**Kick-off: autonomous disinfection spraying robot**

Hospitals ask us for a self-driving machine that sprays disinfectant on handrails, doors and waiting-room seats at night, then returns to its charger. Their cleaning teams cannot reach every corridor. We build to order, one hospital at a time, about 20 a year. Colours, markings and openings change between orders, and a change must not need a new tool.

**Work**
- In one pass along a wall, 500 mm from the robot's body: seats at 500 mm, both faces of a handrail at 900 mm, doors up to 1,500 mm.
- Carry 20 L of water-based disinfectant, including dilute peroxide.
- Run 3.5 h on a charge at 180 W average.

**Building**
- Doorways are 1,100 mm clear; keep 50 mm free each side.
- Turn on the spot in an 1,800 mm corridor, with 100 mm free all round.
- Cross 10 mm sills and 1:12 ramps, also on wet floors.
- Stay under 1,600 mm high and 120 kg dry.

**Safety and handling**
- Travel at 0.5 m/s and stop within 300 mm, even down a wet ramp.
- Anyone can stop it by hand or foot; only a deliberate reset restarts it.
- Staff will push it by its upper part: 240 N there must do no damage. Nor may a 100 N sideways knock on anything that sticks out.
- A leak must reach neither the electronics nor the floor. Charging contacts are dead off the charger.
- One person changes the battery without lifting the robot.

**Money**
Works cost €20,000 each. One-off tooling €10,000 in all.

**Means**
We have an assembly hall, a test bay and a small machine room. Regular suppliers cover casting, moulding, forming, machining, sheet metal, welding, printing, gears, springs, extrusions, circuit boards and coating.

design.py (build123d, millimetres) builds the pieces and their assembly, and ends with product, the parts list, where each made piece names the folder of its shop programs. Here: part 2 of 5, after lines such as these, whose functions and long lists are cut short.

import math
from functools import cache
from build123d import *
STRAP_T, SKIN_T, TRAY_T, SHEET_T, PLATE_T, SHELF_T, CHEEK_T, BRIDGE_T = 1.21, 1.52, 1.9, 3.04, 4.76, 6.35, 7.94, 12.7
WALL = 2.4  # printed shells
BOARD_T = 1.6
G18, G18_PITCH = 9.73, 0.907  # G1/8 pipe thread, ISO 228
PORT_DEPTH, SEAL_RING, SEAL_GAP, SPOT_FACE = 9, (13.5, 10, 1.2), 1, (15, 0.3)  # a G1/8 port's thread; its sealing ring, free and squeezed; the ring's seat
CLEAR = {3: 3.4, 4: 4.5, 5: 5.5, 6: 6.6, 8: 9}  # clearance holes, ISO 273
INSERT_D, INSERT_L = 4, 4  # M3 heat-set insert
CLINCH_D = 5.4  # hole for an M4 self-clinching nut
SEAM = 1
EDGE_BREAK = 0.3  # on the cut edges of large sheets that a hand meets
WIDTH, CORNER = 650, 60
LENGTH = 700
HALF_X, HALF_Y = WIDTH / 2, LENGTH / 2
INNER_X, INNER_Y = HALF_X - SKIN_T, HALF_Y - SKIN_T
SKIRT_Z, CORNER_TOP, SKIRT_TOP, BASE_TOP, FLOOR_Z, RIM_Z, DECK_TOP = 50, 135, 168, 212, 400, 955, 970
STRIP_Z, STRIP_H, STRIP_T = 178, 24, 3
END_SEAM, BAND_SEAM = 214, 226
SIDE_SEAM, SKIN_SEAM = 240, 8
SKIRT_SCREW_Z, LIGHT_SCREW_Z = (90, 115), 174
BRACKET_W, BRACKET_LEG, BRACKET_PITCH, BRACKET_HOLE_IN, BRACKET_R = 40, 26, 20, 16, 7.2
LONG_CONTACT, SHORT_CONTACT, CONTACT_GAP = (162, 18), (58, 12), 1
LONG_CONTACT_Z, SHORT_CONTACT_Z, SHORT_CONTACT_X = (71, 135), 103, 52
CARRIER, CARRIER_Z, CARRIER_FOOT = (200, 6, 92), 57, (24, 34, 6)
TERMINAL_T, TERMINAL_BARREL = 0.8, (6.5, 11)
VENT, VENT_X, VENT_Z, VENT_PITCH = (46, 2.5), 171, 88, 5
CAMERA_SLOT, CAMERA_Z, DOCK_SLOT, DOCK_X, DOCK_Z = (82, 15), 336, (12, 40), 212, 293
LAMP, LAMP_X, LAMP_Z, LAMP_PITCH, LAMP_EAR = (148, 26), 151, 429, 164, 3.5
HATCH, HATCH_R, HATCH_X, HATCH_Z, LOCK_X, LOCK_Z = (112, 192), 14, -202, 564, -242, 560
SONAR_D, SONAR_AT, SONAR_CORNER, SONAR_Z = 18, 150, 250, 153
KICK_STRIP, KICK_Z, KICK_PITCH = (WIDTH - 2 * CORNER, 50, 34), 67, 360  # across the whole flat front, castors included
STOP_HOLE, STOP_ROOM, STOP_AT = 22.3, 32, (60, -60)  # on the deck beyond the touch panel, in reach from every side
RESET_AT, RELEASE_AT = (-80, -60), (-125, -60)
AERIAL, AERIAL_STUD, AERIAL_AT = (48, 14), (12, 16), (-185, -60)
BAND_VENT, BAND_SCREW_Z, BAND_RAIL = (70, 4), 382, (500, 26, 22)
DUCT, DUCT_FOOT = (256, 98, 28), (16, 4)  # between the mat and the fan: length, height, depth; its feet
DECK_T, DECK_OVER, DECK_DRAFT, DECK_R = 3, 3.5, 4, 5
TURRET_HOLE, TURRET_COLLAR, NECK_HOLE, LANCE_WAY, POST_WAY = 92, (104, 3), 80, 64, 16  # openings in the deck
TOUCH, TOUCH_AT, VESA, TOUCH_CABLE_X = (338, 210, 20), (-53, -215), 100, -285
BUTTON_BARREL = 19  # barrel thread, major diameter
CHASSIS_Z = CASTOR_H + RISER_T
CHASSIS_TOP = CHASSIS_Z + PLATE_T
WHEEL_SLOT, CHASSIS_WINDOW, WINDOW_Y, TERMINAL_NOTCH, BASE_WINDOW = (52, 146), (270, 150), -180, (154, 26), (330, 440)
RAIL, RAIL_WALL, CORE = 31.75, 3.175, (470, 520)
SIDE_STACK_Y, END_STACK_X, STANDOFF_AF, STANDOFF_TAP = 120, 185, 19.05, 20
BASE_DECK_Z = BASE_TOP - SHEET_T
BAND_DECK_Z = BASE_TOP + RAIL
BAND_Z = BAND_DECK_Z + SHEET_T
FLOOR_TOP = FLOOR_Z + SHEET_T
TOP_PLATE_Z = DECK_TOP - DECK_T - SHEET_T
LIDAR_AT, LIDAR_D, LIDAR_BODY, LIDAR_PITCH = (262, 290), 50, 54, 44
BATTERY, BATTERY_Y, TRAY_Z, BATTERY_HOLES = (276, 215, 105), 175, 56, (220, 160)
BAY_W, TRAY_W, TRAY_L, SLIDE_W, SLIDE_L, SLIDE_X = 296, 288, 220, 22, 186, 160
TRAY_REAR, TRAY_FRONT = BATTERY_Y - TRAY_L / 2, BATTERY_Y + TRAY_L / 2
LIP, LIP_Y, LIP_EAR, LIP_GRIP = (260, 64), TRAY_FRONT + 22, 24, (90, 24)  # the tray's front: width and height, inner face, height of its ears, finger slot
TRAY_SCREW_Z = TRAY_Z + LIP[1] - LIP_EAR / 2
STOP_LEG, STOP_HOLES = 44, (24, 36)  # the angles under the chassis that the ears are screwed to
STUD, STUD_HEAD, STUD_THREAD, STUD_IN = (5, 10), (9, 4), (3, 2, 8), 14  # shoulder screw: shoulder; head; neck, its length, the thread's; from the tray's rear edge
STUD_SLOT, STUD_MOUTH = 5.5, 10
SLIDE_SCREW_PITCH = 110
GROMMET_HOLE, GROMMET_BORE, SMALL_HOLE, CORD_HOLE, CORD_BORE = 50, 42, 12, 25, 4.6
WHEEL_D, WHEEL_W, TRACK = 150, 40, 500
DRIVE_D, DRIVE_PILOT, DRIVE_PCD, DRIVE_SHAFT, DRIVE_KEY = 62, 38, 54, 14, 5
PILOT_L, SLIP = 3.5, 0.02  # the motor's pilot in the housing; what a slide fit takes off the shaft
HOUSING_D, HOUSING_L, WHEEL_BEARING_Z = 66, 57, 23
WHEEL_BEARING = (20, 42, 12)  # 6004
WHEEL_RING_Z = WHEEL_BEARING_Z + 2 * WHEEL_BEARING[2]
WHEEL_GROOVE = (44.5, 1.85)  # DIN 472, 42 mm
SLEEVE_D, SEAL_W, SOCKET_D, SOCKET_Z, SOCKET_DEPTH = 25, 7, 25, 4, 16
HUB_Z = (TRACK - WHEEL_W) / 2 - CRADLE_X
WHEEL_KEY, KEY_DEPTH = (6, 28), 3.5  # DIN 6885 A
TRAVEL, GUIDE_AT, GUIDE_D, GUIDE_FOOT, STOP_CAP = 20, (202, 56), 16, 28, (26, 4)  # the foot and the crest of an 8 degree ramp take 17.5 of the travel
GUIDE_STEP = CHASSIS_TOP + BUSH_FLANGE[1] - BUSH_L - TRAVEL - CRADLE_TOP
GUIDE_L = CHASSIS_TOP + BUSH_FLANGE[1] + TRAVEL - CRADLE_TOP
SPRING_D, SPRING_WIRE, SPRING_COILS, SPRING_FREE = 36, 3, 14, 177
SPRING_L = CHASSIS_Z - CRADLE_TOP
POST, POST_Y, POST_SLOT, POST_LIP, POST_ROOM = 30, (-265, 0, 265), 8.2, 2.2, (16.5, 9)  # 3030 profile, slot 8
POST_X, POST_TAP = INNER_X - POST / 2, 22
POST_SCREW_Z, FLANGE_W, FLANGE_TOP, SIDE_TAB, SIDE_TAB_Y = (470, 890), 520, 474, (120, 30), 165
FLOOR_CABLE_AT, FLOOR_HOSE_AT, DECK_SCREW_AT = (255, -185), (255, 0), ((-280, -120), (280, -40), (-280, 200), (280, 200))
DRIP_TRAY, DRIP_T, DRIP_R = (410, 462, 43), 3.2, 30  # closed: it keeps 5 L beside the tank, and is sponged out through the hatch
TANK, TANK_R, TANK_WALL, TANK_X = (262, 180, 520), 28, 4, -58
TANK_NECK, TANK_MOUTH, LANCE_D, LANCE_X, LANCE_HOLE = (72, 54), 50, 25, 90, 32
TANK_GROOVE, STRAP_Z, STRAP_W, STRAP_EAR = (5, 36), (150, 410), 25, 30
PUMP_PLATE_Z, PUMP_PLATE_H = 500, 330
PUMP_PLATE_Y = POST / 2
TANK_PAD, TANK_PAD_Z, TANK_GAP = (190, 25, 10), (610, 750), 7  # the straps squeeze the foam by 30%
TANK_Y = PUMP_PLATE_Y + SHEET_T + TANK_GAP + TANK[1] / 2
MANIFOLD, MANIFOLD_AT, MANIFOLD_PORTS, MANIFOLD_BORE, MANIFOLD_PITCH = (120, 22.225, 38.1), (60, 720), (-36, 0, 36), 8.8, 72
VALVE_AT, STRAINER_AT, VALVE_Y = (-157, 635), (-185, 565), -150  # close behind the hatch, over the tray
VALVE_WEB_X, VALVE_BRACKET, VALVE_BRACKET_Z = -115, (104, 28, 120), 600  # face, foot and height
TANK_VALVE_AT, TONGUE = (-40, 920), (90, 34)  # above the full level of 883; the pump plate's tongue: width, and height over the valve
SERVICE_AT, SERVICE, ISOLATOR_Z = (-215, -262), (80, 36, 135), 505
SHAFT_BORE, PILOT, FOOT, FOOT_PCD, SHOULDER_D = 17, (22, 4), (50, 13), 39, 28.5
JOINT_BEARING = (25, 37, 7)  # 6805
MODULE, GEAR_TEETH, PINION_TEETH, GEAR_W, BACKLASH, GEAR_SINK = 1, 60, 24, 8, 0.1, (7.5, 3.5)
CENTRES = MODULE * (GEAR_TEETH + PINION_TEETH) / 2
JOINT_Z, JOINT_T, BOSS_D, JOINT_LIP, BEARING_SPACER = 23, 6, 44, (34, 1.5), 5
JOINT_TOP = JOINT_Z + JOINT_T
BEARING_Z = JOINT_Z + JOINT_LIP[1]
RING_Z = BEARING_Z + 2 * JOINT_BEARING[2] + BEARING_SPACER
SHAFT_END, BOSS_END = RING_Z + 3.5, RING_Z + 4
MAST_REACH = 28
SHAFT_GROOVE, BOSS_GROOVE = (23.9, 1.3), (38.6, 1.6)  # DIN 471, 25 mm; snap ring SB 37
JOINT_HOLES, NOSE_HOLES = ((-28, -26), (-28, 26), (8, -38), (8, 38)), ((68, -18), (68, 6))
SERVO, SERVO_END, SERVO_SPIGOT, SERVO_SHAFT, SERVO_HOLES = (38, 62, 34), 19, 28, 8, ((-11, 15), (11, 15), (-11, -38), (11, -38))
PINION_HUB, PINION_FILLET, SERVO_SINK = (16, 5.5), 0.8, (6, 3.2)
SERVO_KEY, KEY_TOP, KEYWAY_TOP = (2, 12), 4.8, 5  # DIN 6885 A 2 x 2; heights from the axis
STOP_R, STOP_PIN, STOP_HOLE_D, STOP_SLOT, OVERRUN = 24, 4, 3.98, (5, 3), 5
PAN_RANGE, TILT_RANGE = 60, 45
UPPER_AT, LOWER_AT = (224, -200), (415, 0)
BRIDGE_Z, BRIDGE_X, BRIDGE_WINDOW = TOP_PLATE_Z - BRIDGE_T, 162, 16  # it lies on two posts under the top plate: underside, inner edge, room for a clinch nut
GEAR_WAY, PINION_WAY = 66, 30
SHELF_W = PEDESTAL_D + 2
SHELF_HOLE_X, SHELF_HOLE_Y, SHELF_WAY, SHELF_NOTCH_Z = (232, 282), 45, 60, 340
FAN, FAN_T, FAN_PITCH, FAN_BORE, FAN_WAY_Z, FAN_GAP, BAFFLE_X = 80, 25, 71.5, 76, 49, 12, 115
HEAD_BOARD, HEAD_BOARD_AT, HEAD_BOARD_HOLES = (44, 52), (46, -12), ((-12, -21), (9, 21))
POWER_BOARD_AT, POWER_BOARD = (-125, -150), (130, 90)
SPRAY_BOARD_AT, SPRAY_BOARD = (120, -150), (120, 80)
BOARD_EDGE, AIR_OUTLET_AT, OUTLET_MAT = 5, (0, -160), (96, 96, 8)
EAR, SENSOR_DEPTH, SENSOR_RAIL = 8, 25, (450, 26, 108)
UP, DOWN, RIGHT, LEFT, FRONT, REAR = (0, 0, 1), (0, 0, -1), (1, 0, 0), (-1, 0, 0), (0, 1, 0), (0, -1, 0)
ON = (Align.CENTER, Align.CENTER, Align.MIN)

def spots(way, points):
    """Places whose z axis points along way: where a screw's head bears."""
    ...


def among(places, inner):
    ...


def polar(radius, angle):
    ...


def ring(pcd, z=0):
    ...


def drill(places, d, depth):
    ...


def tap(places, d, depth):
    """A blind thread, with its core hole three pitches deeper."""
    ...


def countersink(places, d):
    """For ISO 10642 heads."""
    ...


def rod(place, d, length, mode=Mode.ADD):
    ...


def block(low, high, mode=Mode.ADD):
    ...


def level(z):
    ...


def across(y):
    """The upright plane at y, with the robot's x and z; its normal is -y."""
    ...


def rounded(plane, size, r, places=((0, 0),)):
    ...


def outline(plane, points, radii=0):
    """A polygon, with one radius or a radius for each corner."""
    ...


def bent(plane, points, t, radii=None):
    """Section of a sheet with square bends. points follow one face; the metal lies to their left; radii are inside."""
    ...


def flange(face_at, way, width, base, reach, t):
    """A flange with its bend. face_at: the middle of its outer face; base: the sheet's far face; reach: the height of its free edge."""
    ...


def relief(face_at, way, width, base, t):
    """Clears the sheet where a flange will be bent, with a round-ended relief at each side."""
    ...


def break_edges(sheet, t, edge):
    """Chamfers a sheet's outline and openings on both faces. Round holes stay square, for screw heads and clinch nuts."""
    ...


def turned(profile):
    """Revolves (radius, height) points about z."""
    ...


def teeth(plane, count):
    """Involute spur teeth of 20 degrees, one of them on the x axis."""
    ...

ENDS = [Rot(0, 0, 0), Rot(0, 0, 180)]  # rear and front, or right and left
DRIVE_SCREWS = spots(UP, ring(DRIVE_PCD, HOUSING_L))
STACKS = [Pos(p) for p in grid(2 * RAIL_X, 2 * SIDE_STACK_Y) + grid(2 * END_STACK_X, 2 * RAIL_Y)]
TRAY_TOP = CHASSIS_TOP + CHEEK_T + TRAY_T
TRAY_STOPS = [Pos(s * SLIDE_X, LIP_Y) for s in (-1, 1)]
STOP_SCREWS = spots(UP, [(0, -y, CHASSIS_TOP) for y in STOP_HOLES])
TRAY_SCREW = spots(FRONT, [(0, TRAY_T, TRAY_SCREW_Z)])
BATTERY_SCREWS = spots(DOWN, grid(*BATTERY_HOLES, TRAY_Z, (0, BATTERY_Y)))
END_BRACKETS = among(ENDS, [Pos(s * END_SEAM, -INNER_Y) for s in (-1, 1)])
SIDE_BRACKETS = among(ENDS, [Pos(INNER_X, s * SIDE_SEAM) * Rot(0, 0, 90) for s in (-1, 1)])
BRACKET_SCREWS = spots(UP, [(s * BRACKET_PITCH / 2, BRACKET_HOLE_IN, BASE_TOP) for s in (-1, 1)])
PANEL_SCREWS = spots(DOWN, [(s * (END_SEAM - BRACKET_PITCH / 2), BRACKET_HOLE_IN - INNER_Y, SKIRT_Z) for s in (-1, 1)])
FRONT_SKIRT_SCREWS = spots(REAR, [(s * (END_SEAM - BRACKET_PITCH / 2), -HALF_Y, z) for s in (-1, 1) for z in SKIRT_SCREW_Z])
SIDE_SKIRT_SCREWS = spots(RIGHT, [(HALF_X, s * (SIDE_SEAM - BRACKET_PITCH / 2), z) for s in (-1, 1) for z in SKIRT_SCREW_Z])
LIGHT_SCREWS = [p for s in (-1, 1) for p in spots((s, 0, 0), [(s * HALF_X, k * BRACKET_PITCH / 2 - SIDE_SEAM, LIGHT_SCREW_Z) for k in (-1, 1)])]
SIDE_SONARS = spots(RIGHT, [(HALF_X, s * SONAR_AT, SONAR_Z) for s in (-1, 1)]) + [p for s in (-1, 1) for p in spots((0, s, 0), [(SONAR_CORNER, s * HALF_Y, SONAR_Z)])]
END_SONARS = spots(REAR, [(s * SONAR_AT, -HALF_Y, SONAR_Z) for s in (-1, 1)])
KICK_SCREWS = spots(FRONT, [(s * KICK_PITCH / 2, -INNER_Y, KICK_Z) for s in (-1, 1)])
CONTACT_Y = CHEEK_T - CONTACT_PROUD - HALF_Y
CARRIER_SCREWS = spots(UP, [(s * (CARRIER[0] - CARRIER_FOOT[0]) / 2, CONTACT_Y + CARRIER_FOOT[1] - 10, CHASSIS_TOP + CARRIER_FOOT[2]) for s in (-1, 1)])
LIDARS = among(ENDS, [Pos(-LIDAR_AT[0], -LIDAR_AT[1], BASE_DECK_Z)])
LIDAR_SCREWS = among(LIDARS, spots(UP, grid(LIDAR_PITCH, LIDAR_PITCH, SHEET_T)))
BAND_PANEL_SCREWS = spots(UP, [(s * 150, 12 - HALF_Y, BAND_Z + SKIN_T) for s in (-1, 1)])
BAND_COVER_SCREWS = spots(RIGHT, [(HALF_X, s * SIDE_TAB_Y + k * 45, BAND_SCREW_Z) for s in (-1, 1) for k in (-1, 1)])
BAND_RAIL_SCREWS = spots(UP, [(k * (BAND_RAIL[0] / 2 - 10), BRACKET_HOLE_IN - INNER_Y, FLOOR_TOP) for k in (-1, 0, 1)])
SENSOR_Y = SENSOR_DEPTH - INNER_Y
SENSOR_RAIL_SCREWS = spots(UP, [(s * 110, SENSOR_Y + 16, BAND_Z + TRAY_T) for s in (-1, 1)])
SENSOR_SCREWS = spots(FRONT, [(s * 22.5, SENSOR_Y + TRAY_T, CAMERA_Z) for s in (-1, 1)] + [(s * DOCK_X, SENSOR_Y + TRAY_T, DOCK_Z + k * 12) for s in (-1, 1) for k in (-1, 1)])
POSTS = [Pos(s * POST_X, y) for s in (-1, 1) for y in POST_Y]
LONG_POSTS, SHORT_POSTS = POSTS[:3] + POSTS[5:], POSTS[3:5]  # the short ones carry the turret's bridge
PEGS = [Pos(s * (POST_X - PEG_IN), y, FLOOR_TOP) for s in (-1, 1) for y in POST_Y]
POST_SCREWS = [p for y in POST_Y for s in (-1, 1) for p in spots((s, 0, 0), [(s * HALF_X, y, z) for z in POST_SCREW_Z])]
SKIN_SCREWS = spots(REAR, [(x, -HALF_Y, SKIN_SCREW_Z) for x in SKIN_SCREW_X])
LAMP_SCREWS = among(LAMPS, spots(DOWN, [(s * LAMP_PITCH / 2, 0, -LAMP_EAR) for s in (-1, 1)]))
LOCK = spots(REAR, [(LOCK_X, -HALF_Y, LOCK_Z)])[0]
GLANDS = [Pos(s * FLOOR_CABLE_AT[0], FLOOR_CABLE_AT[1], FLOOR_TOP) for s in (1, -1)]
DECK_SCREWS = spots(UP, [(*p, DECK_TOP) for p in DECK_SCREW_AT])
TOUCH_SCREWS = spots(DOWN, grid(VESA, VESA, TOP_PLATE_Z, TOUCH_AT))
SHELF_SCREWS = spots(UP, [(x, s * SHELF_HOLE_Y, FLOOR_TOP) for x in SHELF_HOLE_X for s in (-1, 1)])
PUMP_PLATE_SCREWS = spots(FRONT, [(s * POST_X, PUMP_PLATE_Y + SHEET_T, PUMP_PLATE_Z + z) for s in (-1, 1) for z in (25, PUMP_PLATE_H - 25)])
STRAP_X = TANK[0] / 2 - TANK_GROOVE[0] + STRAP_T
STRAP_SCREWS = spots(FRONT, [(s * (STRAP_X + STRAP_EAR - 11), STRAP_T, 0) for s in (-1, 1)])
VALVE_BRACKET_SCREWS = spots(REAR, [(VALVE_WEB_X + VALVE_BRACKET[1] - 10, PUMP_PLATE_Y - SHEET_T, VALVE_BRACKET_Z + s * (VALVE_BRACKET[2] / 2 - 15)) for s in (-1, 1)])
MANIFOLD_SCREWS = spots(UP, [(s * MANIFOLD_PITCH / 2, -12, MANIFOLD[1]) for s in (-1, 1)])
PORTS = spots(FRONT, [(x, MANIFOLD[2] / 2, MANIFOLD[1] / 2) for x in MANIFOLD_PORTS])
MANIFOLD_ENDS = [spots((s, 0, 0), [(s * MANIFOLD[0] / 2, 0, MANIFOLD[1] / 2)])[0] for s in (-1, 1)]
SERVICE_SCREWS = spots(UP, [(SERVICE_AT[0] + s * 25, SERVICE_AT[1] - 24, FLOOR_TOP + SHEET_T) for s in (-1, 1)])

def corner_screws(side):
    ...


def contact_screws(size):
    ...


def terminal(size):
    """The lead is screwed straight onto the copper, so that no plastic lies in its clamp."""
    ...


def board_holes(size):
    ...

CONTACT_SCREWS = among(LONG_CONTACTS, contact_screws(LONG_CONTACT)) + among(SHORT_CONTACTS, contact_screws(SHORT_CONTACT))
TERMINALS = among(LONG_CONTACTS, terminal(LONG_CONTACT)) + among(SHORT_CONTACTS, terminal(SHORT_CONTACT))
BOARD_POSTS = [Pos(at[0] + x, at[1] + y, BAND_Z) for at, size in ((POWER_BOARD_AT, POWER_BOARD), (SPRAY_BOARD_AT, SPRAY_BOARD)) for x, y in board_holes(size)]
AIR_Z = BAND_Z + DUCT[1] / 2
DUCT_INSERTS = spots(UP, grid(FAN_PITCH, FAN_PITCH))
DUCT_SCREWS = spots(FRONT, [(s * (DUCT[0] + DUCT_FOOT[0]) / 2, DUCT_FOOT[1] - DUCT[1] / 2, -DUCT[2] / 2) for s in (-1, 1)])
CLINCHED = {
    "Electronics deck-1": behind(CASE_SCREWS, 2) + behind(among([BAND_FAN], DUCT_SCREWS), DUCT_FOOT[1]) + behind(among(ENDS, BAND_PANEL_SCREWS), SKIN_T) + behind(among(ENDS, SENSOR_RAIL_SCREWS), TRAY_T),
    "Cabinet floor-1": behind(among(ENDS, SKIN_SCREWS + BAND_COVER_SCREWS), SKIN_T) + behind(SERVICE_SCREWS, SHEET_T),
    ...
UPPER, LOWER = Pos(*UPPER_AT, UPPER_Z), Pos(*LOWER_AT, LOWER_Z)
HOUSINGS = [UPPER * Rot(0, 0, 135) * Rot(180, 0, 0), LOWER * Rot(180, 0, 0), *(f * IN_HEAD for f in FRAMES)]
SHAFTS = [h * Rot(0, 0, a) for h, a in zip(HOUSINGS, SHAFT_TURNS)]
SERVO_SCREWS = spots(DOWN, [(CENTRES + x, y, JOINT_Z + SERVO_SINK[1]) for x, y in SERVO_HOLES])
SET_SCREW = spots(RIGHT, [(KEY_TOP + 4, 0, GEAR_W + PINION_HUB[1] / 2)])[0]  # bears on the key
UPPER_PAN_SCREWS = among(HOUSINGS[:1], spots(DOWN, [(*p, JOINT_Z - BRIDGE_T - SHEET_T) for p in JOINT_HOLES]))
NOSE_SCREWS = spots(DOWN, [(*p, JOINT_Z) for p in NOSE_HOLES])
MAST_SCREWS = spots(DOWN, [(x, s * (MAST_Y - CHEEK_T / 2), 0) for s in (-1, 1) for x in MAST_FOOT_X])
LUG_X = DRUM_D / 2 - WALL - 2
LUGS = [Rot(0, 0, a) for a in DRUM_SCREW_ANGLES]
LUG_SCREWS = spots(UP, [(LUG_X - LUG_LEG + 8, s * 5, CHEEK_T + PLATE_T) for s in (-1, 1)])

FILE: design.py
def make_wheel_housing():
    outer, seat, bore, groove = HOUSING_D / 2, WHEEL_BEARING[1] / 2, DRIVE_PILOT / 2, WHEEL_GROOVE[0] / 2
    with BuildPart() as housing:
        turned([(bore + 0.5, 0), (outer - 0.5, 0), (outer, 0.5), (outer, HOUSING_L - 0.5), (outer - 0.5, HOUSING_L), (seat + 0.5, HOUSING_L), (seat, HOUSING_L - 0.5),
                (seat, WHEEL_RING_Z + WHEEL_GROOVE[1]), (groove, WHEEL_RING_Z + WHEEL_GROOVE[1]), (groove, WHEEL_RING_Z), (seat, WHEEL_RING_Z),
                (seat, WHEEL_BEARING_Z), (bore, WHEEL_BEARING_Z), (bore, 0.5)])
        drill(DRIVE_SCREWS, CLEAR[5], HOUSING_L)
    return housing.part


def make_wheel_shaft():
    seat, socket, end = WHEEL_BEARING[0] / 2, SOCKET_D / 2, HUB_Z + WHEEL_W - 1
    with BuildPart() as shaft:
        turned([(0, SOCKET_Z), (socket - 0.5, SOCKET_Z), (socket, SOCKET_Z + 0.5), (socket, WHEEL_BEARING_Z), (seat, WHEEL_BEARING_Z), (seat, end - 0.8), (seat - 0.8, end), (0, end)])
        drill(spots(DOWN, [(0, 0, SOCKET_Z)]), DRIVE_SHAFT, SOCKET_DEPTH)
        tap([Pos(0, 0, end)], 6, 16)
        extrude(rounded(Plane.XZ.offset(-seat + KEY_DEPTH), WHEEL_KEY, WHEEL_KEY[0], [(0, HUB_Z + WHEEL_W / 2)]), amount=-seat, mode=Mode.SUBTRACT)
        extrude(rounded(Plane.XZ, (DRIVE_KEY, 2 * (SOCKET_DEPTH - 1)), DRIVE_KEY, [(0, SOCKET_Z)]), amount=-socket, mode=Mode.SUBTRACT)
    return shaft.part


def sleeve(d, bore, length, edge=0.3):
    with BuildPart() as part:
        Cylinder(d / 2, length, align=ON)
        Cylinder(bore / 2, length, align=ON, mode=Mode.SUBTRACT)
        if edge:
            chamfer(part.edges().filter_by(GeomType.CIRCLE), edge)
    return part.part


def make_seal_sleeve():
    return sleeve(SLEEVE_D, WHEEL_BEARING[0] + 0.1, HUB_Z - WHEEL_RING_Z)


def make_guide_shaft():
    foot, r = GUIDE_FOOT / 2, GUIDE_D / 2
    with BuildPart() as shaft:
        turned([(0, 0), (foot - 0.5, 0), (foot, 0.5), (foot, GUIDE_STEP), (r, GUIDE_STEP), (r, GUIDE_L - 0.8), (r - 0.8, GUIDE_L), (0, GUIDE_L)])
        tap(spots(DOWN, [(0, 0, 0)]) + [Pos(0, 0, GUIDE_L)], 6, 14)
    return shaft.part


def make_end_washer():
    return sleeve(STOP_CAP[0], CLEAR[6], STOP_CAP[1])


def make_suspension_spring():
    return sleeve(SPRING_D, SPRING_D - 2 * SPRING_WIRE, SPRING_L, 0)


def make_battery_tray(edge=EDGE_BREAK):
    rim, side, under = SLIDE_X + SLIDE_W / 2, TRAY_W / 2, TRAY_TOP - TRAY_T
    with BuildPart() as tray:  # a drawer: its rear end slides under two studs, and its front is screwed on from the front
        extrude(bent(across(BATTERY_Y), [(-rim, under), (-side, under), (-side, TRAY_Z), (side, TRAY_Z), (side, under), (rim, under)], TRAY_T), amount=TRAY_L / 2, both=True)
        extrude(bent(Plane.YZ, [(TRAY_FRONT, TRAY_Z), (LIP_Y + TRAY_T, TRAY_Z), (LIP_Y + TRAY_T, TRAY_Z + LIP[1])], TRAY_T), amount=LIP[0] / 2, both=True)
        extrude(rounded(across(LIP_Y), (2 * rim, LIP_EAR), 4, [(0, TRAY_SCREW_Z)]), amount=-TRAY_T)
        extrude(rounded(across(LIP_Y), LIP_GRIP, LIP_GRIP[1], [(0, TRAY_Z + LIP[1] / 2)]), amount=-TRAY_T, mode=Mode.SUBTRACT)
        for x in (-SLIDE_X, SLIDE_X):
            mouth = [(x - STUD_MOUTH / 2, TRAY_REAR), (x + STUD_MOUTH / 2, TRAY_REAR), (x, TRAY_REAR + STUD_IN)]
            extrude(outline(level(under), mouth), amount=TRAY_T, mode=Mode.SUBTRACT)
            extrude(rounded(level(under), (STUD_SLOT, 2 * (STUD_IN + STUD[0])), STUD_SLOT, [(x, TRAY_REAR)]), amount=TRAY_T, mode=Mode.SUBTRACT)
        drill(among(TRAY_STOPS, TRAY_SCREW), CLEAR[5], TRAY_T)  # wide, as they lie across bends
        drill(BATTERY_SCREWS, CLEAR[6], TRAY_T)
        break_edges(tray, TRAY_T, edge)
    return tray.part


def make_tray_stop():
    with BuildPart() as stop:
        extrude(bent(Plane.YZ, [(0, TRAY_SCREW_Z - LIP_EAR / 2), (0, CHASSIS_Z), (-STOP_LEG, CHASSIS_Z)], PLATE_T), amount=SLIDE_W / 2, both=True)
        drill(STOP_SCREWS + TRAY_SCREW, 4, 2 * PLATE_T)
    return stop.part


def make_slide_block():
    with BuildPart() as slide:
        extrude(rounded(Plane.XY, (SLIDE_W, SLIDE_L), 4), amount=CHEEK_T)
        sunk = [Pos(0, s * SLIDE_SCREW_PITCH / 2, CHEEK_T) for s in (-1, 1)]
        drill(sunk, CLEAR[4], CHEEK_T)
        drill([Pos(0, STUD_IN - SLIDE_L / 2, CHEEK_T)], STUD_SLOT, CHEEK_T)
        countersink(sunk, 4)
    return slide.part


def standoff(length):
    with BuildPart() as bar:
        with BuildSketch():
            RegularPolygon(STANDOFF_AF / 2, 6, major_radius=False)
        extrude(amount=length)
        tap(spots(DOWN, [(0, 0, 0)]) + [Pos(0, 0, length)], 8, STANDOFF_TAP)
    return bar.part


def make_base_standoff():
    return standoff(BASE_DECK_Z - CHASSIS_TOP)


def make_band_standoff():
    return standoff(FLOOR_Z - BAND_Z)


def gap_rail(length, pitch):
    with BuildPart() as rail:
        with BuildSketch(Plane.YZ):
            Rectangle(RAIL, RAIL)
            Rectangle(RAIL - 2 * RAIL_WALL, RAIL - 2 * RAIL_WALL, mode=Mode.SUBTRACT)
        extrude(amount=length / 2, both=True)
        mitred = [(-length / 2, -RAIL / 2), (length / 2, -RAIL / 2), (length / 2 - RAIL, RAIL / 2), (RAIL - length / 2, RAIL / 2)]
        extrude(outline(Plane.XY, mitred), amount=RAIL, both=True, mode=Mode.INTERSECT)
        drill([Pos(s * pitch / 2, 0, RAIL / 2) for s in (-1, 1)], CLEAR[8], RAIL)
    return rail.part


def make_end_rail():
    return gap_rail(CORE[0] - SEAM, 2 * END_STACK_X)


def make_side_rail():
    return gap_rail(CORE[1] - SEAM, 2 * SIDE_STACK_Y)


def make_base_deck(edge=EDGE_BREAK):
    with BuildPart() as deck:
        extrude(rounded(level(BASE_DECK_Z), (2 * INNER_X - SEAM, 2 * INNER_Y - SEAM), CORNER - 2), amount=SHEET_T)
        extrude(rounded(level(BASE_DECK_Z), BASE_WINDOW, 20), amount=SHEET_T, mode=Mode.SUBTRACT)
        drill(among(STACKS, [Pos(0, 0, BASE_TOP)]), CLEAR[8], SHEET_T)
        drill(among(END_BRACKETS + SIDE_BRACKETS, BRACKET_SCREWS), CLEAR[4], SHEET_T)
        drill(among(LIDARS, [Pos(0, 0, SHEET_T)]), LIDAR_D + 1, SHEET_T)
        drill(LIDAR_SCREWS, CLEAR[3], SHEET_T)
        break_edges(deck, SHEET_T, edge)
    return deck.part


# ---------------------------------------------------------------- skirts and light band
def skirt_bracket(foot, heights):
    low = SKIRT_Z + SKIN_T
    lower = [(0, low), (BRACKET_LEG, low)] if foot else [(0, SKIRT_Z + 10)]
    with BuildPart() as bracket:
        extrude(bent(Plane.YZ, [(BRACKET_LEG, BASE_DECK_Z), (0, BASE_DECK_Z), *lower], PLATE_T, [BRACKET_R] * 2), amount=BRACKET_W / 2, both=True)
        drill(BRACKET_SCREWS, 4, SHEET_T + PLATE_T)
        drill(spots(REAR, [(s * BRACKET_PITCH / 2, 0, z) for s in (-1, 1) for z in heights]), 4, PLATE_T)
        if foot:
            drill(spots(DOWN, [(s * BRACKET_PITCH / 2, BRACKET_HOLE_IN, low) for s in (-1, 1)]), 4, PLATE_T)
    return bracket.part


def make_end_bracket():
    return skirt_bracket(True, SKIRT_SCREW_Z)


def make_side_bracket():
    return skirt_bracket(False, (*SKIRT_SCREW_Z, LIGHT_SCREW_Z))


def end_panel(low, high, seam):
    """A flat panel at the rear, with a foot turned inward."""
    extrude(bent(Plane.YZ, [(-HALF_Y, high), (-HALF_Y, low), (BRACKET_LEG - 2 - HALF_Y, low)], SKIN_T), amount=seam - SEAM / 2, both=True)


def pierce(size, r, places):
    """Openings in the rear face."""
    extrude(rounded(across(-HALF_Y), size, r, places), amount=-SKIN_T - SHEET_T, mode=Mode.SUBTRACT)


def wrap(points, low, high):
    """A skin that follows the body's rounded corners."""
    extrude(bent(level(low), points, SKIN_T, [CORNER - SKIN_T] * 2), amount=high - low)


def side_wrap(seam):
    return [(seam + SEAM / 2, -HALF_Y), (HALF_X, -HALF_Y), (HALF_X, HALF_Y), (seam + SEAM / 2, HALF_Y)]


def rear_wrap(y):
    return [(-HALF_X, y), (-HALF_X, -HALF_Y), (HALF_X, -HALF_Y), (HALF_X, y)]


def make_rear_skirt(edge=EDGE_BREAK):
    with BuildPart() as panel:
        end_panel(SKIRT_Z, SKIRT_TOP, END_SEAM)
        pierce([v + 2 * CONTACT_GAP for v in LONG_CONTACT], 3, [(0, z) for z in LONG_CONTACT_Z])
        pierce([v + 2 * CONTACT_GAP for v in SHORT_CONTACT], 3, [(s * SHORT_CONTACT_X, SHORT_CONTACT_Z) for s in (-1, 1)])
        for k in (-1, 0, 1):
            pierce((VENT[0] - 8 * abs(k), VENT[1]), VENT[1], [(s * VENT_X, VENT_Z + k * VENT_PITCH) for s in (-1, 1)])
        drill(PANEL_SCREWS, CLEAR[4], SKIN_T)
        break_edges(panel, SKIN_T, edge)
    return panel.part


def make_front_skirt(edge=EDGE_BREAK):
    with BuildPart() as panel:  # the battery's door
        end_panel(SKIRT_Z, SKIRT_TOP, END_SEAM)
        drill(FRONT_SKIRT_SCREWS + KICK_SCREWS, CLEAR[4], SKIN_T)
        drill(END_SONARS, SONAR_D + 0.3, SKIN_T)
        drill(spots(REAR, [(0, -HALF_Y, KICK_Z)]), 10, SKIN_T)
        break_edges(panel, SKIN_T, edge)
    return panel.part


def make_side_skirt(edge=EDGE_BREAK):
    with BuildPart() as skirt:
        wrap(side_wrap(END_SEAM), SKIRT_Z, SKIRT_TOP)
        for s in (-1, 1):
            block((0, s * (SIDE_SEAM - SEAM / 2), SKIRT_Z), (HALF_X, s * HALF_Y, CORNER_TOP + SEAM), Mode.SUBTRACT)
        drill(SIDE_SKIRT_SCREWS, CLEAR[4], SKIN_T)
        drill(SIDE_SONARS, SONAR_D + 0.3, SKIN_T)
        break_edges(skirt, SKIN_T, edge)
    return skirt.part


def make_right_corner():
    with BuildPart() as cover:
        wrap([(END_SEAM + SEAM / 2, -HALF_Y), (HALF_X, -HALF_Y), (HALF_X, -SIDE_SEAM - SEAM / 2)], SKIRT_Z, CORNER_TOP)
        drill(corner_screws(1), CLEAR[4], SKIN_T)
    return cover.part


def make_left_corner():
    with BuildPart() as cover:
        add(make_right_corner())
        mirror(about=Plane.YZ, mode=Mode.REPLACE)
    return cover.part


def make_light_band(edge=EDGE_BREAK):
    with BuildPart() as band:
        wrap(rear_wrap(-SEAM / 2), SKIRT_TOP + SEAM / 2, BASE_TOP)
        drill(LIGHT_SCREWS, CLEAR[4], SKIN_T)
        drill(spots(LEFT, [(-HALF_X, -SIDE_SEAM / 2, STRIP_Z + STRIP_H / 2)]), 9, SKIN_T)  # the strip's lead
        break_edges(band, SKIN_T, edge)
    return band.part


def contact(size):
    with BuildPart() as bar:
        extrude(rounded(Plane.XY, size, 2), amount=CHEEK_T)
        tap(among(contact_screws(size), [Pos(0, 0, -CARRIER[1])]) + terminal(size), 3, 5)
    return bar.part


def make_long_contact():
    return contact(LONG_CONTACT)


def make_short_contact():
    return contact(SHORT_CONTACT)


def make_contact_carrier():
    with BuildPart() as carrier:
        extrude(rounded(across(CONTACT_Y), (CARRIER[0], CARRIER[2]), 4, [(0, CARRIER_Z + CARRIER[2] / 2)]), amount=-CARRIER[1])
        for s in (-1, 1):
            block((s * CARRIER[0] / 2, CONTACT_Y, CHASSIS_TOP), (s * (CARRIER[0] / 2 - CARRIER_FOOT[0]), CONTACT_Y + CARRIER_FOOT[1], CHASSIS_TOP + CARRIER_FOOT[2]))
            web = [(CONTACT_Y, CHASSIS_TOP), (CONTACT_Y + CARRIER_FOOT[1], CHASSIS_TOP), (CONTACT_Y + CARRIER_FOOT[1], CHASSIS_TOP + CARRIER_FOOT[2]), (CONTACT_Y, CARRIER_Z + CARRIER[2] - 4)]
            extrude(outline(Plane.YZ.offset(s * (CARRIER[0] / 2 - 2)), web), amount=2, both=True)
        drill(CONTACT_SCREWS, CLEAR[3], CARRIER[1])
        for place in TERMINALS:
            extrude(rounded(Plane(place), (20, 11), 5.5, [(TERMINAL_BARREL[0] / 2, 0)]), amount=CARRIER[1], mode=Mode.SUBTRACT)
        drill(CARRIER_SCREWS, CLEAR[4], CARRIER_FOOT[2])
    return carrier.part


# ---------------------------------------------------------------- electronics band
def make_electronics_deck(edge=EDGE_BREAK):
    with BuildPart() as deck:
        extrude(rounded(level(BAND_DECK_Z), (WIDTH, LENGTH), CORNER), amount=SHEET_T)
        drill(among(STACKS, [Pos(0, 0, BAND_Z)]), CLEAR[8], SHEET_T)
        drill([Pos(0, 0, BAND_Z)], GROMMET_HOLE, SHEET_T)
        drill([Pos(*AIR_OUTLET_AT, BAND_Z)], FAN_BORE, SHEET_T)
        drill(CLINCHED["Electronics deck-1"], CLINCH_D, SHEET_T)
        drill(BOARD_POSTS, 3, SHEET_T)
        break_edges(deck, SHEET_T, edge)
    return deck.part


def make_band_panel(edge=EDGE_BREAK):
    with BuildPart() as panel:
        end_panel(BAND_Z, FLOOR_Z - SEAM, BAND_SEAM)
        pierce(CAMERA_SLOT, CAMERA_SLOT[1], [(0, CAMERA_Z)])
        pierce(DOCK_SLOT, DOCK_SLOT[0], [(s * DOCK_X, DOCK_Z) for s in (-1, 1)])
        drill(BAND_PANEL_SCREWS, CLEAR[4], SKIN_T)
        break_edges(panel, SKIN_T, edge)
    return panel.part


def band_cover(notch, edge):
    with BuildPart() as cover:
        wrap(side_wrap(BAND_SEAM), BAND_Z, FLOOR_Z - SEAM)
        drill(BAND_COVER_SCREWS, CLEAR[4], SKIN_T)
        if notch:  # the cover slides off past the shelf
            extrude(rounded(Plane.YZ.offset(HALF_X), (SHELF_W + 2, 2 * (FLOOR_Z - SHELF_NOTCH_Z)), 2, [(0, FLOOR_Z)]), amount=-SKIN_T, mode=Mode.SUBTRACT)
        else:  # the air inlet lies away from the spray
            slots = [(y, AIR_Z + 10 * k) for y in (-85, 0, 85) for k in range(-3, 4)]
            extrude(rounded(Plane.YZ.offset(HALF_X), BAND_VENT, BAND_VENT[1], slots), amount=-SKIN_T, mode=Mode.SUBTRACT)
        break_edges(cover, SKIN_T, edge)
    return cover.part


def make_right_band_cover(edge=EDGE_BREAK):
    return band_cover(True, edge)


def make_left_band_cover(edge=EDGE_BREAK):
    return band_cover(False, edge)


def make_air_duct():
    length, high, deep = DUCT
    with BuildPart() as duct:  # its rim presses on the mat, so that the fan draws through nothing else
        extrude(rounded(Plane.XY, (length, high), 4), amount=-deep)
        block((-length / 2 - DUCT_FOOT[0], -high / 2, 0), (length / 2 + DUCT_FOOT[0], DUCT_FOOT[1] - high / 2, -deep))
        extrude(rounded(level(-WALL), (length - 2 * WALL, high - 2 * WALL), 2), amount=-deep, mode=Mode.SUBTRACT)
        for place in DUCT_INSERTS:
            rod(place * Rot(180, 0, 0), 10, 10)
        drill(DUCT_INSERTS, INSERT_D, 8)
        drill([Pos()], FAN_BORE, WALL)
        drill(DUCT_SCREWS, CLEAR[5], DUCT_FOOT[1])  # wide, as the plastic grows more than the deck
    return duct.part


def make_band_rail():
    length, leg, drop = BAND_RAIL
    with BuildPart() as rail:  # backs the top edges of the band's panel and covers
        extrude(bent(Plane.YZ, [(leg - INNER_Y, FLOOR_Z), (-INNER_Y, FLOOR_Z), (-INNER_Y, FLOOR_Z - drop)], SHEET_T), amount=length / 2, both=True)
        drill(CLINCHED["Band rail-1"], CLINCH_D, SHEET_T)
    return rail.part


def make_sensor_rail():
    with BuildPart() as rail:
        extrude(bent(Plane.YZ, [(SENSOR_Y, BAND_Z + SENSOR_RAIL[2]), (SENSOR_Y, BAND_Z), (SENSOR_Y + SENSOR_RAIL[1], BAND_Z)], TRAY_T), amount=SENSOR_RAIL[0] / 2, both=True)
        extrude(rounded(across(SENSOR_Y), (135, 150), 10, [(s * 122, BAND_Z + 100) for s in (-1, 1)]), amount=-TRAY_T, mode=Mode.SUBTRACT)
        drill(SENSOR_RAIL_SCREWS, CLEAR[4], TRAY_T)
        drill(SENSOR_SCREWS, CLEAR[3], TRAY_T)
        drill(spots(FRONT, [(0, SENSOR_Y + TRAY_T, CAMERA_Z)] + [(s * DOCK_X, SENSOR_Y + TRAY_T, DOCK_Z) for s in (-1, 1)]), 12, TRAY_T)
    return rail.part


def board(size, holes):
    with BuildPart() as bare:
        extrude(rounded(Plane.XY, size, 2), amount=BOARD_T)
        drill([Pos(x, y, BOARD_T) for x, y in holes], 3.2, BOARD_T)
    return bare.part


def make_power_board():
    return board(POWER_BOARD, board_holes(POWER_BOARD))


def make_spray_board():
    return board(SPRAY_BOARD, board_holes(SPRAY_BOARD))


def make_head_board():
    return board(HEAD_BOARD, HEAD_BOARD_HOLES)


# ---------------------------------------------------------------- cabinet
def make_cabinet_floor():
    with BuildPart() as floor:
        extrude(rounded(level(FLOOR_Z), (2 * INNER_X - SEAM, 2 * INNER_Y - SEAM), CORNER - 2), amount=SHEET_T)
        for s in (-1, 1):
            relief((0, s * INNER_Y), (0, s, 0), FLANGE_W, FLOOR_Z, SHEET_T)
            flange((0, s * INNER_Y), (0, s, 0), FLANGE_W, FLOOR_Z, FLANGE_TOP, SHEET_T)
            for y in (-SIDE_TAB_Y, SIDE_TAB_Y):
                relief((s * INNER_X, y), (s, 0, 0), SIDE_TAB[0], FLOOR_Z, SHEET_T)
                flange((s * INNER_X, y), (s, 0, 0), SIDE_TAB[0], FLOOR_TOP, FLOOR_Z - SIDE_TAB[1], SHEET_T)
        pierce([v + 1 for v in LAMP], 2, [(s * LAMP_X, LAMP_Z) for s in (-1, 1)])
        top = [Pos(0, 0, FLOOR_TOP)]
        drill(among(STACKS + POSTS, top), CLEAR[8], SHEET_T)
        drill(SHELF_SCREWS, CLEAR[6], SHEET_T)
        drill(GLANDS, GROMMET_HOLE, SHEET_T)
        drill(PEGS, 4, SHEET_T)
        drill([Pos(*FLOOR_HOSE_AT, FLOOR_TOP)], SMALL_HOLE, SHEET_T)
        drill(among(ENDS, BAND_RAIL_SCREWS), CLEAR[4], SHEET_T)
        drill(CLINCHED["Cabinet floor-1"], CLINCH_D, SHEET_T)
        drill(LAMP_SCREWS, 3, 8)
    return floor.part


def post_to(top):
    half, (room, deep) = POST / 2, POST_ROOM
    slot = [(half, -POST_SLOT / 2), (half - POST_LIP, -POST_SLOT / 2), (half - POST_LIP, -room / 2), (half - 5, -room / 2), (half - deep, 4 - room / 2)]
    with BuildPart() as post:
        with BuildSketch():
            RectangleRounded(POST, POST, 2)
            with PolarLocations(0, 4):
                Polygon(*(slot + [(x, -y) for x, y in slot[::-1]])[::-1], align=None, mode=Mode.SUBTRACT)
            Circle(3.4, mode=Mode.SUBTRACT)
        extrude(amount=top - FLOOR_TOP)
        drill(spots(DOWN, [(0, 0, 0)]) + [Pos(0, 0, top - FLOOR_TOP)], 8, POST_TAP)
    return post.part


def make_post():
    return post_to(TOP_PLATE_Z)


def make_short_post():
    return post_to(BRIDGE_Z)


def make_turret_bridge():
    right, rear, front, y = INNER_X - 2, POST_Y[0] - POST / 2, POST_Y[1] + POST / 2, UPPER_AT[1]
    with BuildPart() as bridge:  # takes the mast's moment straight to the posts
        plan = [(BRIDGE_X, rear), (right, rear), (right, front), (POST_X - 1.5 * POST, front), (BRIDGE_X, y + GEAR_WAY)]
        extrude(outline(level(BRIDGE_Z), plan, [50, 4, 4, 10, 30]), amount=BRIDGE_T)
        drill([Pos(*UPPER_AT, TOP_PLATE_Z)], GEAR_WAY, BRIDGE_T)
        drill([HOUSINGS[0] * Pos(CENTRES, 0, JOINT_Z)], PINION_WAY, BRIDGE_T)
        drill(among(SHORT_POSTS, [Pos(0, 0, TOP_PLATE_Z)]), CLEAR[8], BRIDGE_T)
        drill(UPPER_PAN_SCREWS, CLEAR[4], SHEET_T + BRIDGE_T)
        drill(DECK_SCREWS, BRIDGE_WINDOW, DECK_TOP - BRIDGE_Z)
    return bridge.part

TOP_HOLES = [((TANK_X, TANK_Y), NECK_HOLE), ((TANK_X + LANCE_X, TANK_Y), LANCE_WAY), ((TOUCH_CABLE_X, TOUCH_AT[1]), CORD_HOLE),
             (RESET_AT, BUTTON_BARREL + 0.2), (RELEASE_AT, BUTTON_BARREL + 0.2), (AERIAL_AT, AERIAL_STUD[0] + 0.5)]  # through deck and top plate


def make_top_plate():
    top = TOP_PLATE_Z + SHEET_T
    with BuildPart() as plate:
        extrude(rounded(level(TOP_PLATE_Z), (2 * INNER_X - 4, 2 * INNER_Y - 4), CORNER - 3), amount=SHEET_T)
        for s in (-1, 1):
            relief((0, s * INNER_Y), (0, s, 0), FLANGE_W, TOP_PLATE_Z, SHEET_T)
            flange((0, s * INNER_Y), (0, s, 0), FLANGE_W, top, top - 35, SHEET_T)
        drill(among(POSTS, [Pos(0, 0, top)]), CLEAR[8], SHEET_T)
        drill([Pos(*UPPER_AT, top)], GEAR_WAY, SHEET_T)
        for at, d in (*TOP_HOLES, (STOP_AT, STOP_ROOM)):
            drill([Pos(*at, top)], d, SHEET_T)
        drill(UPPER_PAN_SCREWS + TOUCH_SCREWS, CLEAR[4], SHEET_T)
        drill(CLINCHED["Top plate-1"], CLINCH_D, SHEET_T)
    return plate.part


def dish(size, r, height, draft, edge):
    """A drafted, round-edged block that narrows upward from z = 0."""
    with BuildPart() as solid:
        extrude(rounded(Plane.XY, size, r), amount=height, taper=draft)
        fillet(solid.edges().group_by(Axis.Z)[-1], edge)
    return solid.part


def deck_form(inset):
    grow = DECK_OVER + 1 - inset
    return dish((WIDTH + 2 * grow, LENGTH + 2 * grow), CORNER + grow, DECK_TOP - RIM_Z - inset, DECK_DRAFT, DECK_R + 1 - inset)


DECK_HOLES = [(UPPER_AT, TURRET_HOLE), *TOP_HOLES, (STOP_AT, STOP_HOLE), *((tuple(p.position)[:2], POST_WAY) for p in POSTS),
              *((tuple(p.position)[:2], 5) for p in DECK_SCREWS + TOUCH_SCREWS)]


def make_deck():
    with BuildPart() as deck:
        add(deck_form(0))
        add(deck_form(DECK_T), mode=Mode.SUBTRACT)
        for at, d in DECK_HOLES:
            drill([Pos(*at, DECK_TOP - RIM_Z)], d, DECK_T + 1)
    return deck.part


def make_turret_collar():
    return sleeve(TURRET_COLLAR[0], TURRET_HOLE, TURRET_COLLAR[1], 0)  # an upstand under the drum that keeps spills out


def make_rear_skin(edge=EDGE_BREAK):
    with BuildPart() as skin:
        wrap(rear_wrap(SKIN_SEAM), FLOOR_Z, RIM_Z - SEAM)
        pierce([v + 1 for v in LAMP], 2, [(s * LAMP_X, LAMP_Z) for s in (-1, 1)])
        pierce(HATCH, HATCH_R, [(HATCH_X, HATCH_Z)])
        drill(SKIN_SCREWS + POST_SCREWS[:8], CLEAR[4], SKIN_T)
        break_edges(skin, SKIN_T, edge)
    return skin.part


def make_front_skin(edge=EDGE_BREAK):
    with BuildPart() as skin:
        wrap(rear_wrap(-SKIN_SEAM - SEAM), FLOOR_Z, RIM_Z - SEAM)
        drill(SKIN_SCREWS + POST_SCREWS[:4], CLEAR[4], SKIN_T)
        break_edges(skin, SKIN_T, edge)
    return skin.part


def make_hatch():
    with BuildPart() as hatch:
        extrude(rounded(across(-HALF_Y), [v - 3 for v in HATCH], HATCH_R - 1.5, [(HATCH_X, HATCH_Z)]), amount=-SKIN_T)
        with BuildSketch(Plane(LOCK)):  # cam lock, 12 mm with two flats
            Circle(6.1)
            Rectangle(13, 10.7, mode=Mode.INTERSECT)
        extrude(amount=-SKIN_T, mode=Mode.SUBTRACT)
    return hatch.part


def make_switch_bracket():
    x, y = SERVICE_AT
    with BuildPart() as bracket:
        extrude(bent(Plane.YZ.offset(x), [(y - SERVICE[1], FLOOR_TOP), (y, FLOOR_TOP), (y, FLOOR_TOP + SERVICE[2])], SHEET_T), amount=SERVICE[0] / 2, both=True)
        drill(SERVICE_SCREWS, CLEAR[4], SHEET_T)
        drill(CLINCHED["Switch bracket-1"], CLINCH_D, SHEET_T)
    return bracket.part


# ---------------------------------------------------------------- liquid system
def drip_form(inset):
    return dish([v - 2 * inset for v in DRIP_TRAY[:2]], DRIP_R - inset, DRIP_TRAY[2] - inset, 5, 10 - inset)


def make_drip_tray():
    with BuildPart() as tray:  # drawn mouth down, as it is formed
        add(drip_form(0))
        add(drip_form(DRIP_T), mode=Mode.SUBTRACT)
    return tray.part


def tank_form(inset):
    """The tank's shape, so far inside its skin: a round-edged body with two strap grooves and a neck."""
    def section(z, less=0):
        return rounded(level(z), (TANK[0] - 2 * (inset + less), TANK[1] - 2 * (inset + less)), TANK_R - inset - less)

    deep, half, shift = TANK_GROOVE[0], TANK_GROOVE[1] / 2, 0.24 * inset
    sections = [section(inset)]
    for z in STRAP_Z:
        sections += [section(z - half - 2 * deep - shift), section(z - half - shift, deep), section(z + half + shift, deep), section(z + half + 2 * deep + shift)]
    with BuildPart() as tank:
        loft([*sections, section(TANK[2] - inset)], ruled=True)
        ends = tank.edges().group_by(Axis.Z)
        fillet(ends[0] + ends[-1], 16 - inset)
        rod(Pos(0, 0, TANK[2] - 10), TANK_NECK[0] - 2 * inset, TANK_NECK[1] + 10 - inset)
        root, lip = tank.edges().filter_by(GeomType.CIRCLE).filter_by(lambda e: e.radius > TANK_R).filter_by_position(Axis.Z, TANK[2] - 5, 2 * TANK[2]).sort_by(Axis.Z)
        fillet(root, 6 + inset)
        fillet(lip, 7 - inset)
    return tank.part


def make_tank():
    with BuildPart() as tank:
        add(tank_form(0))
        add(tank_form(TANK_WALL), mode=Mode.SUBTRACT)
        drill([Pos(0, 0, TANK[2] + TANK_NECK[1])], TANK_MOUTH, 10)
        drill([Pos(LANCE_X, 0, TANK[2])], LANCE_HOLE, 10)
    return tank.part


def make_tank_strap():
    ear, front = STRAP_X + STRAP_EAR, TANK_GAP + TANK[1] - TANK_GROOVE[0]
    x, r = STRAP_X - STRAP_T, TANK_R - TANK_GROOVE[0]
    with BuildPart() as strap:
        extrude(bent(Plane.XY, [(-ear, 0), (-x, 0), (-x, front), (x, front), (x, 0), (ear, 0)], STRAP_T, [1.5, r, r, 1.5]), amount=STRAP_W / 2, both=True)
        drill(STRAP_SCREWS, CLEAR[4], STRAP_T)
    return strap.part


def make_pump_plate():
    with BuildPart() as plate:
        extrude(rounded(across(PUMP_PLATE_Y), (2 * INNER_X - 6, PUMP_PLATE_H), 6, [(0, PUMP_PLATE_Z + PUMP_PLATE_H / 2)]), amount=-SHEET_T)
        top = PUMP_PLATE_Z + PUMP_PLATE_H
        extrude(rounded(across(PUMP_PLATE_Y), (TONGUE[0], 2 * (TANK_VALVE_AT[1] + TONGUE[1] - top)), 6, [(TANK_VALVE_AT[0], top)]), amount=-SHEET_T)
        extrude(rounded(across(PUMP_PLATE_Y), (56, PUMP_PLATE_H - 80), 12, [(s * 250, PUMP_PLATE_Z + PUMP_PLATE_H / 2) for s in (-1, 1)]), amount=-SHEET_T, mode=Mode.SUBTRACT)
        drill(PUMP_PLATE_SCREWS, CLEAR[4], SHEET_T)
        drill(CLINCHED["Pump plate-1"], CLINCH_D, SHEET_T)
    return plate.part


def make_valve_bracket():
    (face, foot, high), y = VALVE_BRACKET, VALVE_Y + SHEET_T
    with BuildPart() as bracket:
        plan = [(VALVE_WEB_X + foot, PUMP_PLATE_Y), (VALVE_WEB_X, PUMP_PLATE_Y), (VALVE_WEB_X, y), (VALVE_WEB_X - face, y)]
        extrude(bent(level(VALVE_BRACKET_Z), plan, SHEET_T), amount=high / 2, both=True)
        drill(VALVE_BRACKET_SCREWS, CLEAR[4], SHEET_T)
        drill(CLINCHED["Valve bracket-1"], CLINCH_D, SHEET_T)
    return bracket.part


def make_manifold():
    with BuildPart() as manifold:
        Box(MANIFOLD[0], MANIFOLD[2], MANIFOLD[1], align=ON)
        drill(MANIFOLD_ENDS[:1], MANIFOLD_BORE, MANIFOLD[0])
        drill(PORTS, MANIFOLD_BORE, MANIFOLD[2] / 2)
        drill(PORTS + MANIFOLD_ENDS, G18, PORT_DEPTH)  # G1/8 ports
        drill(PORTS + MANIFOLD_ENDS, *SPOT_FACE)
        drill(MANIFOLD_SCREWS, CLEAR[4], MANIFOLD[1])
    return manifold.part


# ---------------------------------------------------------------- pan and tilt joint
def joint_shaft(reach):
    bore, pilot, foot, shoulder, seat, groove = (d / 2 for d in (SHAFT_BORE, PILOT[0] - 0.04, FOOT[0], SHOULDER_D - 0.04, JOINT_BEARING[0] - SLIP, SHAFT_GROOVE[0]))
    clip, end = RING_Z + reach, SHAFT_END + reach
    with BuildPart() as shaft:  # the bearings are pressed into their housing, and slide onto this seat
        turned([(bore + 0.5, -PILOT[1]), (pilot - 0.5, -PILOT[1]), (pilot, 0.5 - PILOT[1]), (pilot, 0), (foot, 0), (foot, FOOT[1]), (shoulder, FOOT[1]),
                (shoulder, BEARING_Z - 0.3), (shoulder - 0.3, BEARING_Z), (seat, BEARING_Z), (seat, clip), (groove, clip), (groove, clip + SHAFT_GROOVE[1]),
                (seat, clip + SHAFT_GROOVE[1]), (seat, end - 0.5), (seat - 0.5, end), (bore + 0.5, end), (bore, end - 0.5), (bore, 0.5 - PILOT[1])])
        drill(spots(UP, ring(FOOT_PCD, FOOT[1])), CLEAR[4], FOOT[1])
    return shaft.part


def make_joint_shaft():
    return joint_shaft(0)


def make_mast_shaft():
    return joint_shaft(MAST_REACH)


def make_joint_gear():
    with BuildPart() as gear:
        extrude(teeth(Plane.XY, GEAR_TEETH), amount=GEAR_W)
        rod(Pos(), SHOULDER_D, GEAR_W, Mode.SUBTRACT)
        chamfer(gear.edges().filter_by(GeomType.CIRCLE).filter_by(lambda e: abs(e.radius - SHOULDER_D / 2) < 0.01), 0.5)
        holes = spots(UP, ring(FOOT_PCD, GEAR_W))
        drill(holes, CLEAR[4], GEAR_W)
        drill(holes, *GEAR_SINK)
        drill([Pos(STOP_R, 0, GEAR_W)], STOP_HOLE_D, GEAR_W)
    return gear.part


def make_pinion():
    with BuildPart() as pinion:
        extrude(teeth(Plane.XY, PINION_TEETH), amount=GEAR_W)
        rod(Pos(0, 0, GEAR_W), *PINION_HUB)
        fillet(pinion.edges().filter_by(lambda e: e.is_closed).sort_by(Axis.Z)[0], PINION_FILLET)
        rod(Pos(), SERVO_SHAFT, GEAR_W + PINION_HUB[1], Mode.SUBTRACT)
        block((0, -SERVO_KEY[0] / 2, 0), (KEYWAY_TOP, SERVO_KEY[0] / 2, GEAR_W + PINION_HUB[1]), Mode.SUBTRACT)
        drill([SET_SCREW], 3, PINION_HUB[0] / 2)
    return pinion.part


def joint_outline():
    left, right, low = JOINT_HOLES[0][0] - 6, CENTRES + SERVO[0] / 2, SERVO_END - SERVO[1] - 1
    nose = [(x + 6, y + dy) for (x, y), dy in zip(NOSE_HOLES, (-8, 6))]
    return outline(level(JOINT_Z), [(left, -31), (0, low), (right, low), *nose, (right, SERVO_END + 1), (16, -low), (0, -low), (left, 31)], 5)


def stop_slots():
    """Middle and half angle of the tilt's and the pan's slot."""
    play = math.degrees((STOP_SLOT[0] - STOP_PIN) / 2 / STOP_R)
    return [(0, TILT_RANGE + OVERRUN - play), (180, PAN_RANGE + OVERRUN - play)]


def joint_housing(reach, slots):
    end = BOSS_END + reach
    with BuildPart() as housing:
        extrude(joint_outline(), amount=JOINT_T)
        rod(Pos(0, 0, JOINT_TOP), BOSS_D, end - JOINT_TOP)
        drill([Pos(0, 0, end)], JOINT_LIP[0], end)
        drill([Pos(0, 0, end)], JOINT_BEARING[1], end - BEARING_Z)
        rod(Pos(0, 0, RING_Z + reach), *BOSS_GROOVE, Mode.SUBTRACT)
        drill([Pos(CENTRES, 0, JOINT_TOP)], SERVO_SPIGOT, JOINT_T)
        mouths = housing.edges().filter_by(GeomType.CIRCLE)
        chamfer([e for e in mouths if (round(2 * e.radius), round(e.arc_center.Z, 1)) in ((JOINT_BEARING[1], end), (SERVO_SPIGOT, JOINT_TOP))], 0.4)
        drill([Pos(*p, JOINT_TOP) for p in JOINT_HOLES], 4, JOINT_T)
        drill(SERVO_SCREWS + NOSE_SCREWS, CLEAR[3], JOINT_T)
        drill(among(SERVO_SCREWS, [Pos(0, 0, SERVO_SINK[1])]), *SERVO_SINK)
        with BuildSketch(level(JOINT_Z)):
            for middle, half in slots:
                SlotArc(Edge.make_three_point_arc(*[polar(STOP_R, middle + k * half) for k in (-1, 0, 1)]), STOP_SLOT[0])
        extrude(amount=STOP_SLOT[1], mode=Mode.SUBTRACT)
    return housing.part


def make_joint_housing():
    return joint_housing(0, stop_slots()[:1])


def make_mast_housing():
    return joint_housing(MAST_REACH, stop_slots()[1:])


def make_bearing_spacer():
    return sleeve(JOINT_BEARING[1] - 0.2, 33, BEARING_SPACER)


def make_mast_sleeve():
    return sleeve(JOINT_BEARING[1] - 0.2, 33, BEARING_SPACER + MAST_REACH)


# ---------------------------------------------------------------- turrets
def shaft_seat(turret, joint):
    """The pilot and four threads that take a joint's shaft."""
    seat = turret.inverse() * SHAFTS[joint]
    drill([seat], PILOT[0], CHEEK_T)
    drill(among([seat], spots(UP, ring(FOOT_PCD))), 4, CHEEK_T)


def make_upper_turret_plate():
    with BuildPart() as plate:
        rod(Pos(), 2 * LUG_X, CHEEK_T)
        shaft_seat(UPPER, 0)
        drill([Pos(*polar(62, a), CHEEK_T) for a in (-100, 50, 95, 178)], 40, CHEEK_T)
        drill(MAST_SCREWS, CLEAR[4], CHEEK_T)
        countersink(MAST_SCREWS, 4)
        drill(among(LUGS, LUG_SCREWS), 4, PLATE_T + CHEEK_T)
    return plate.part
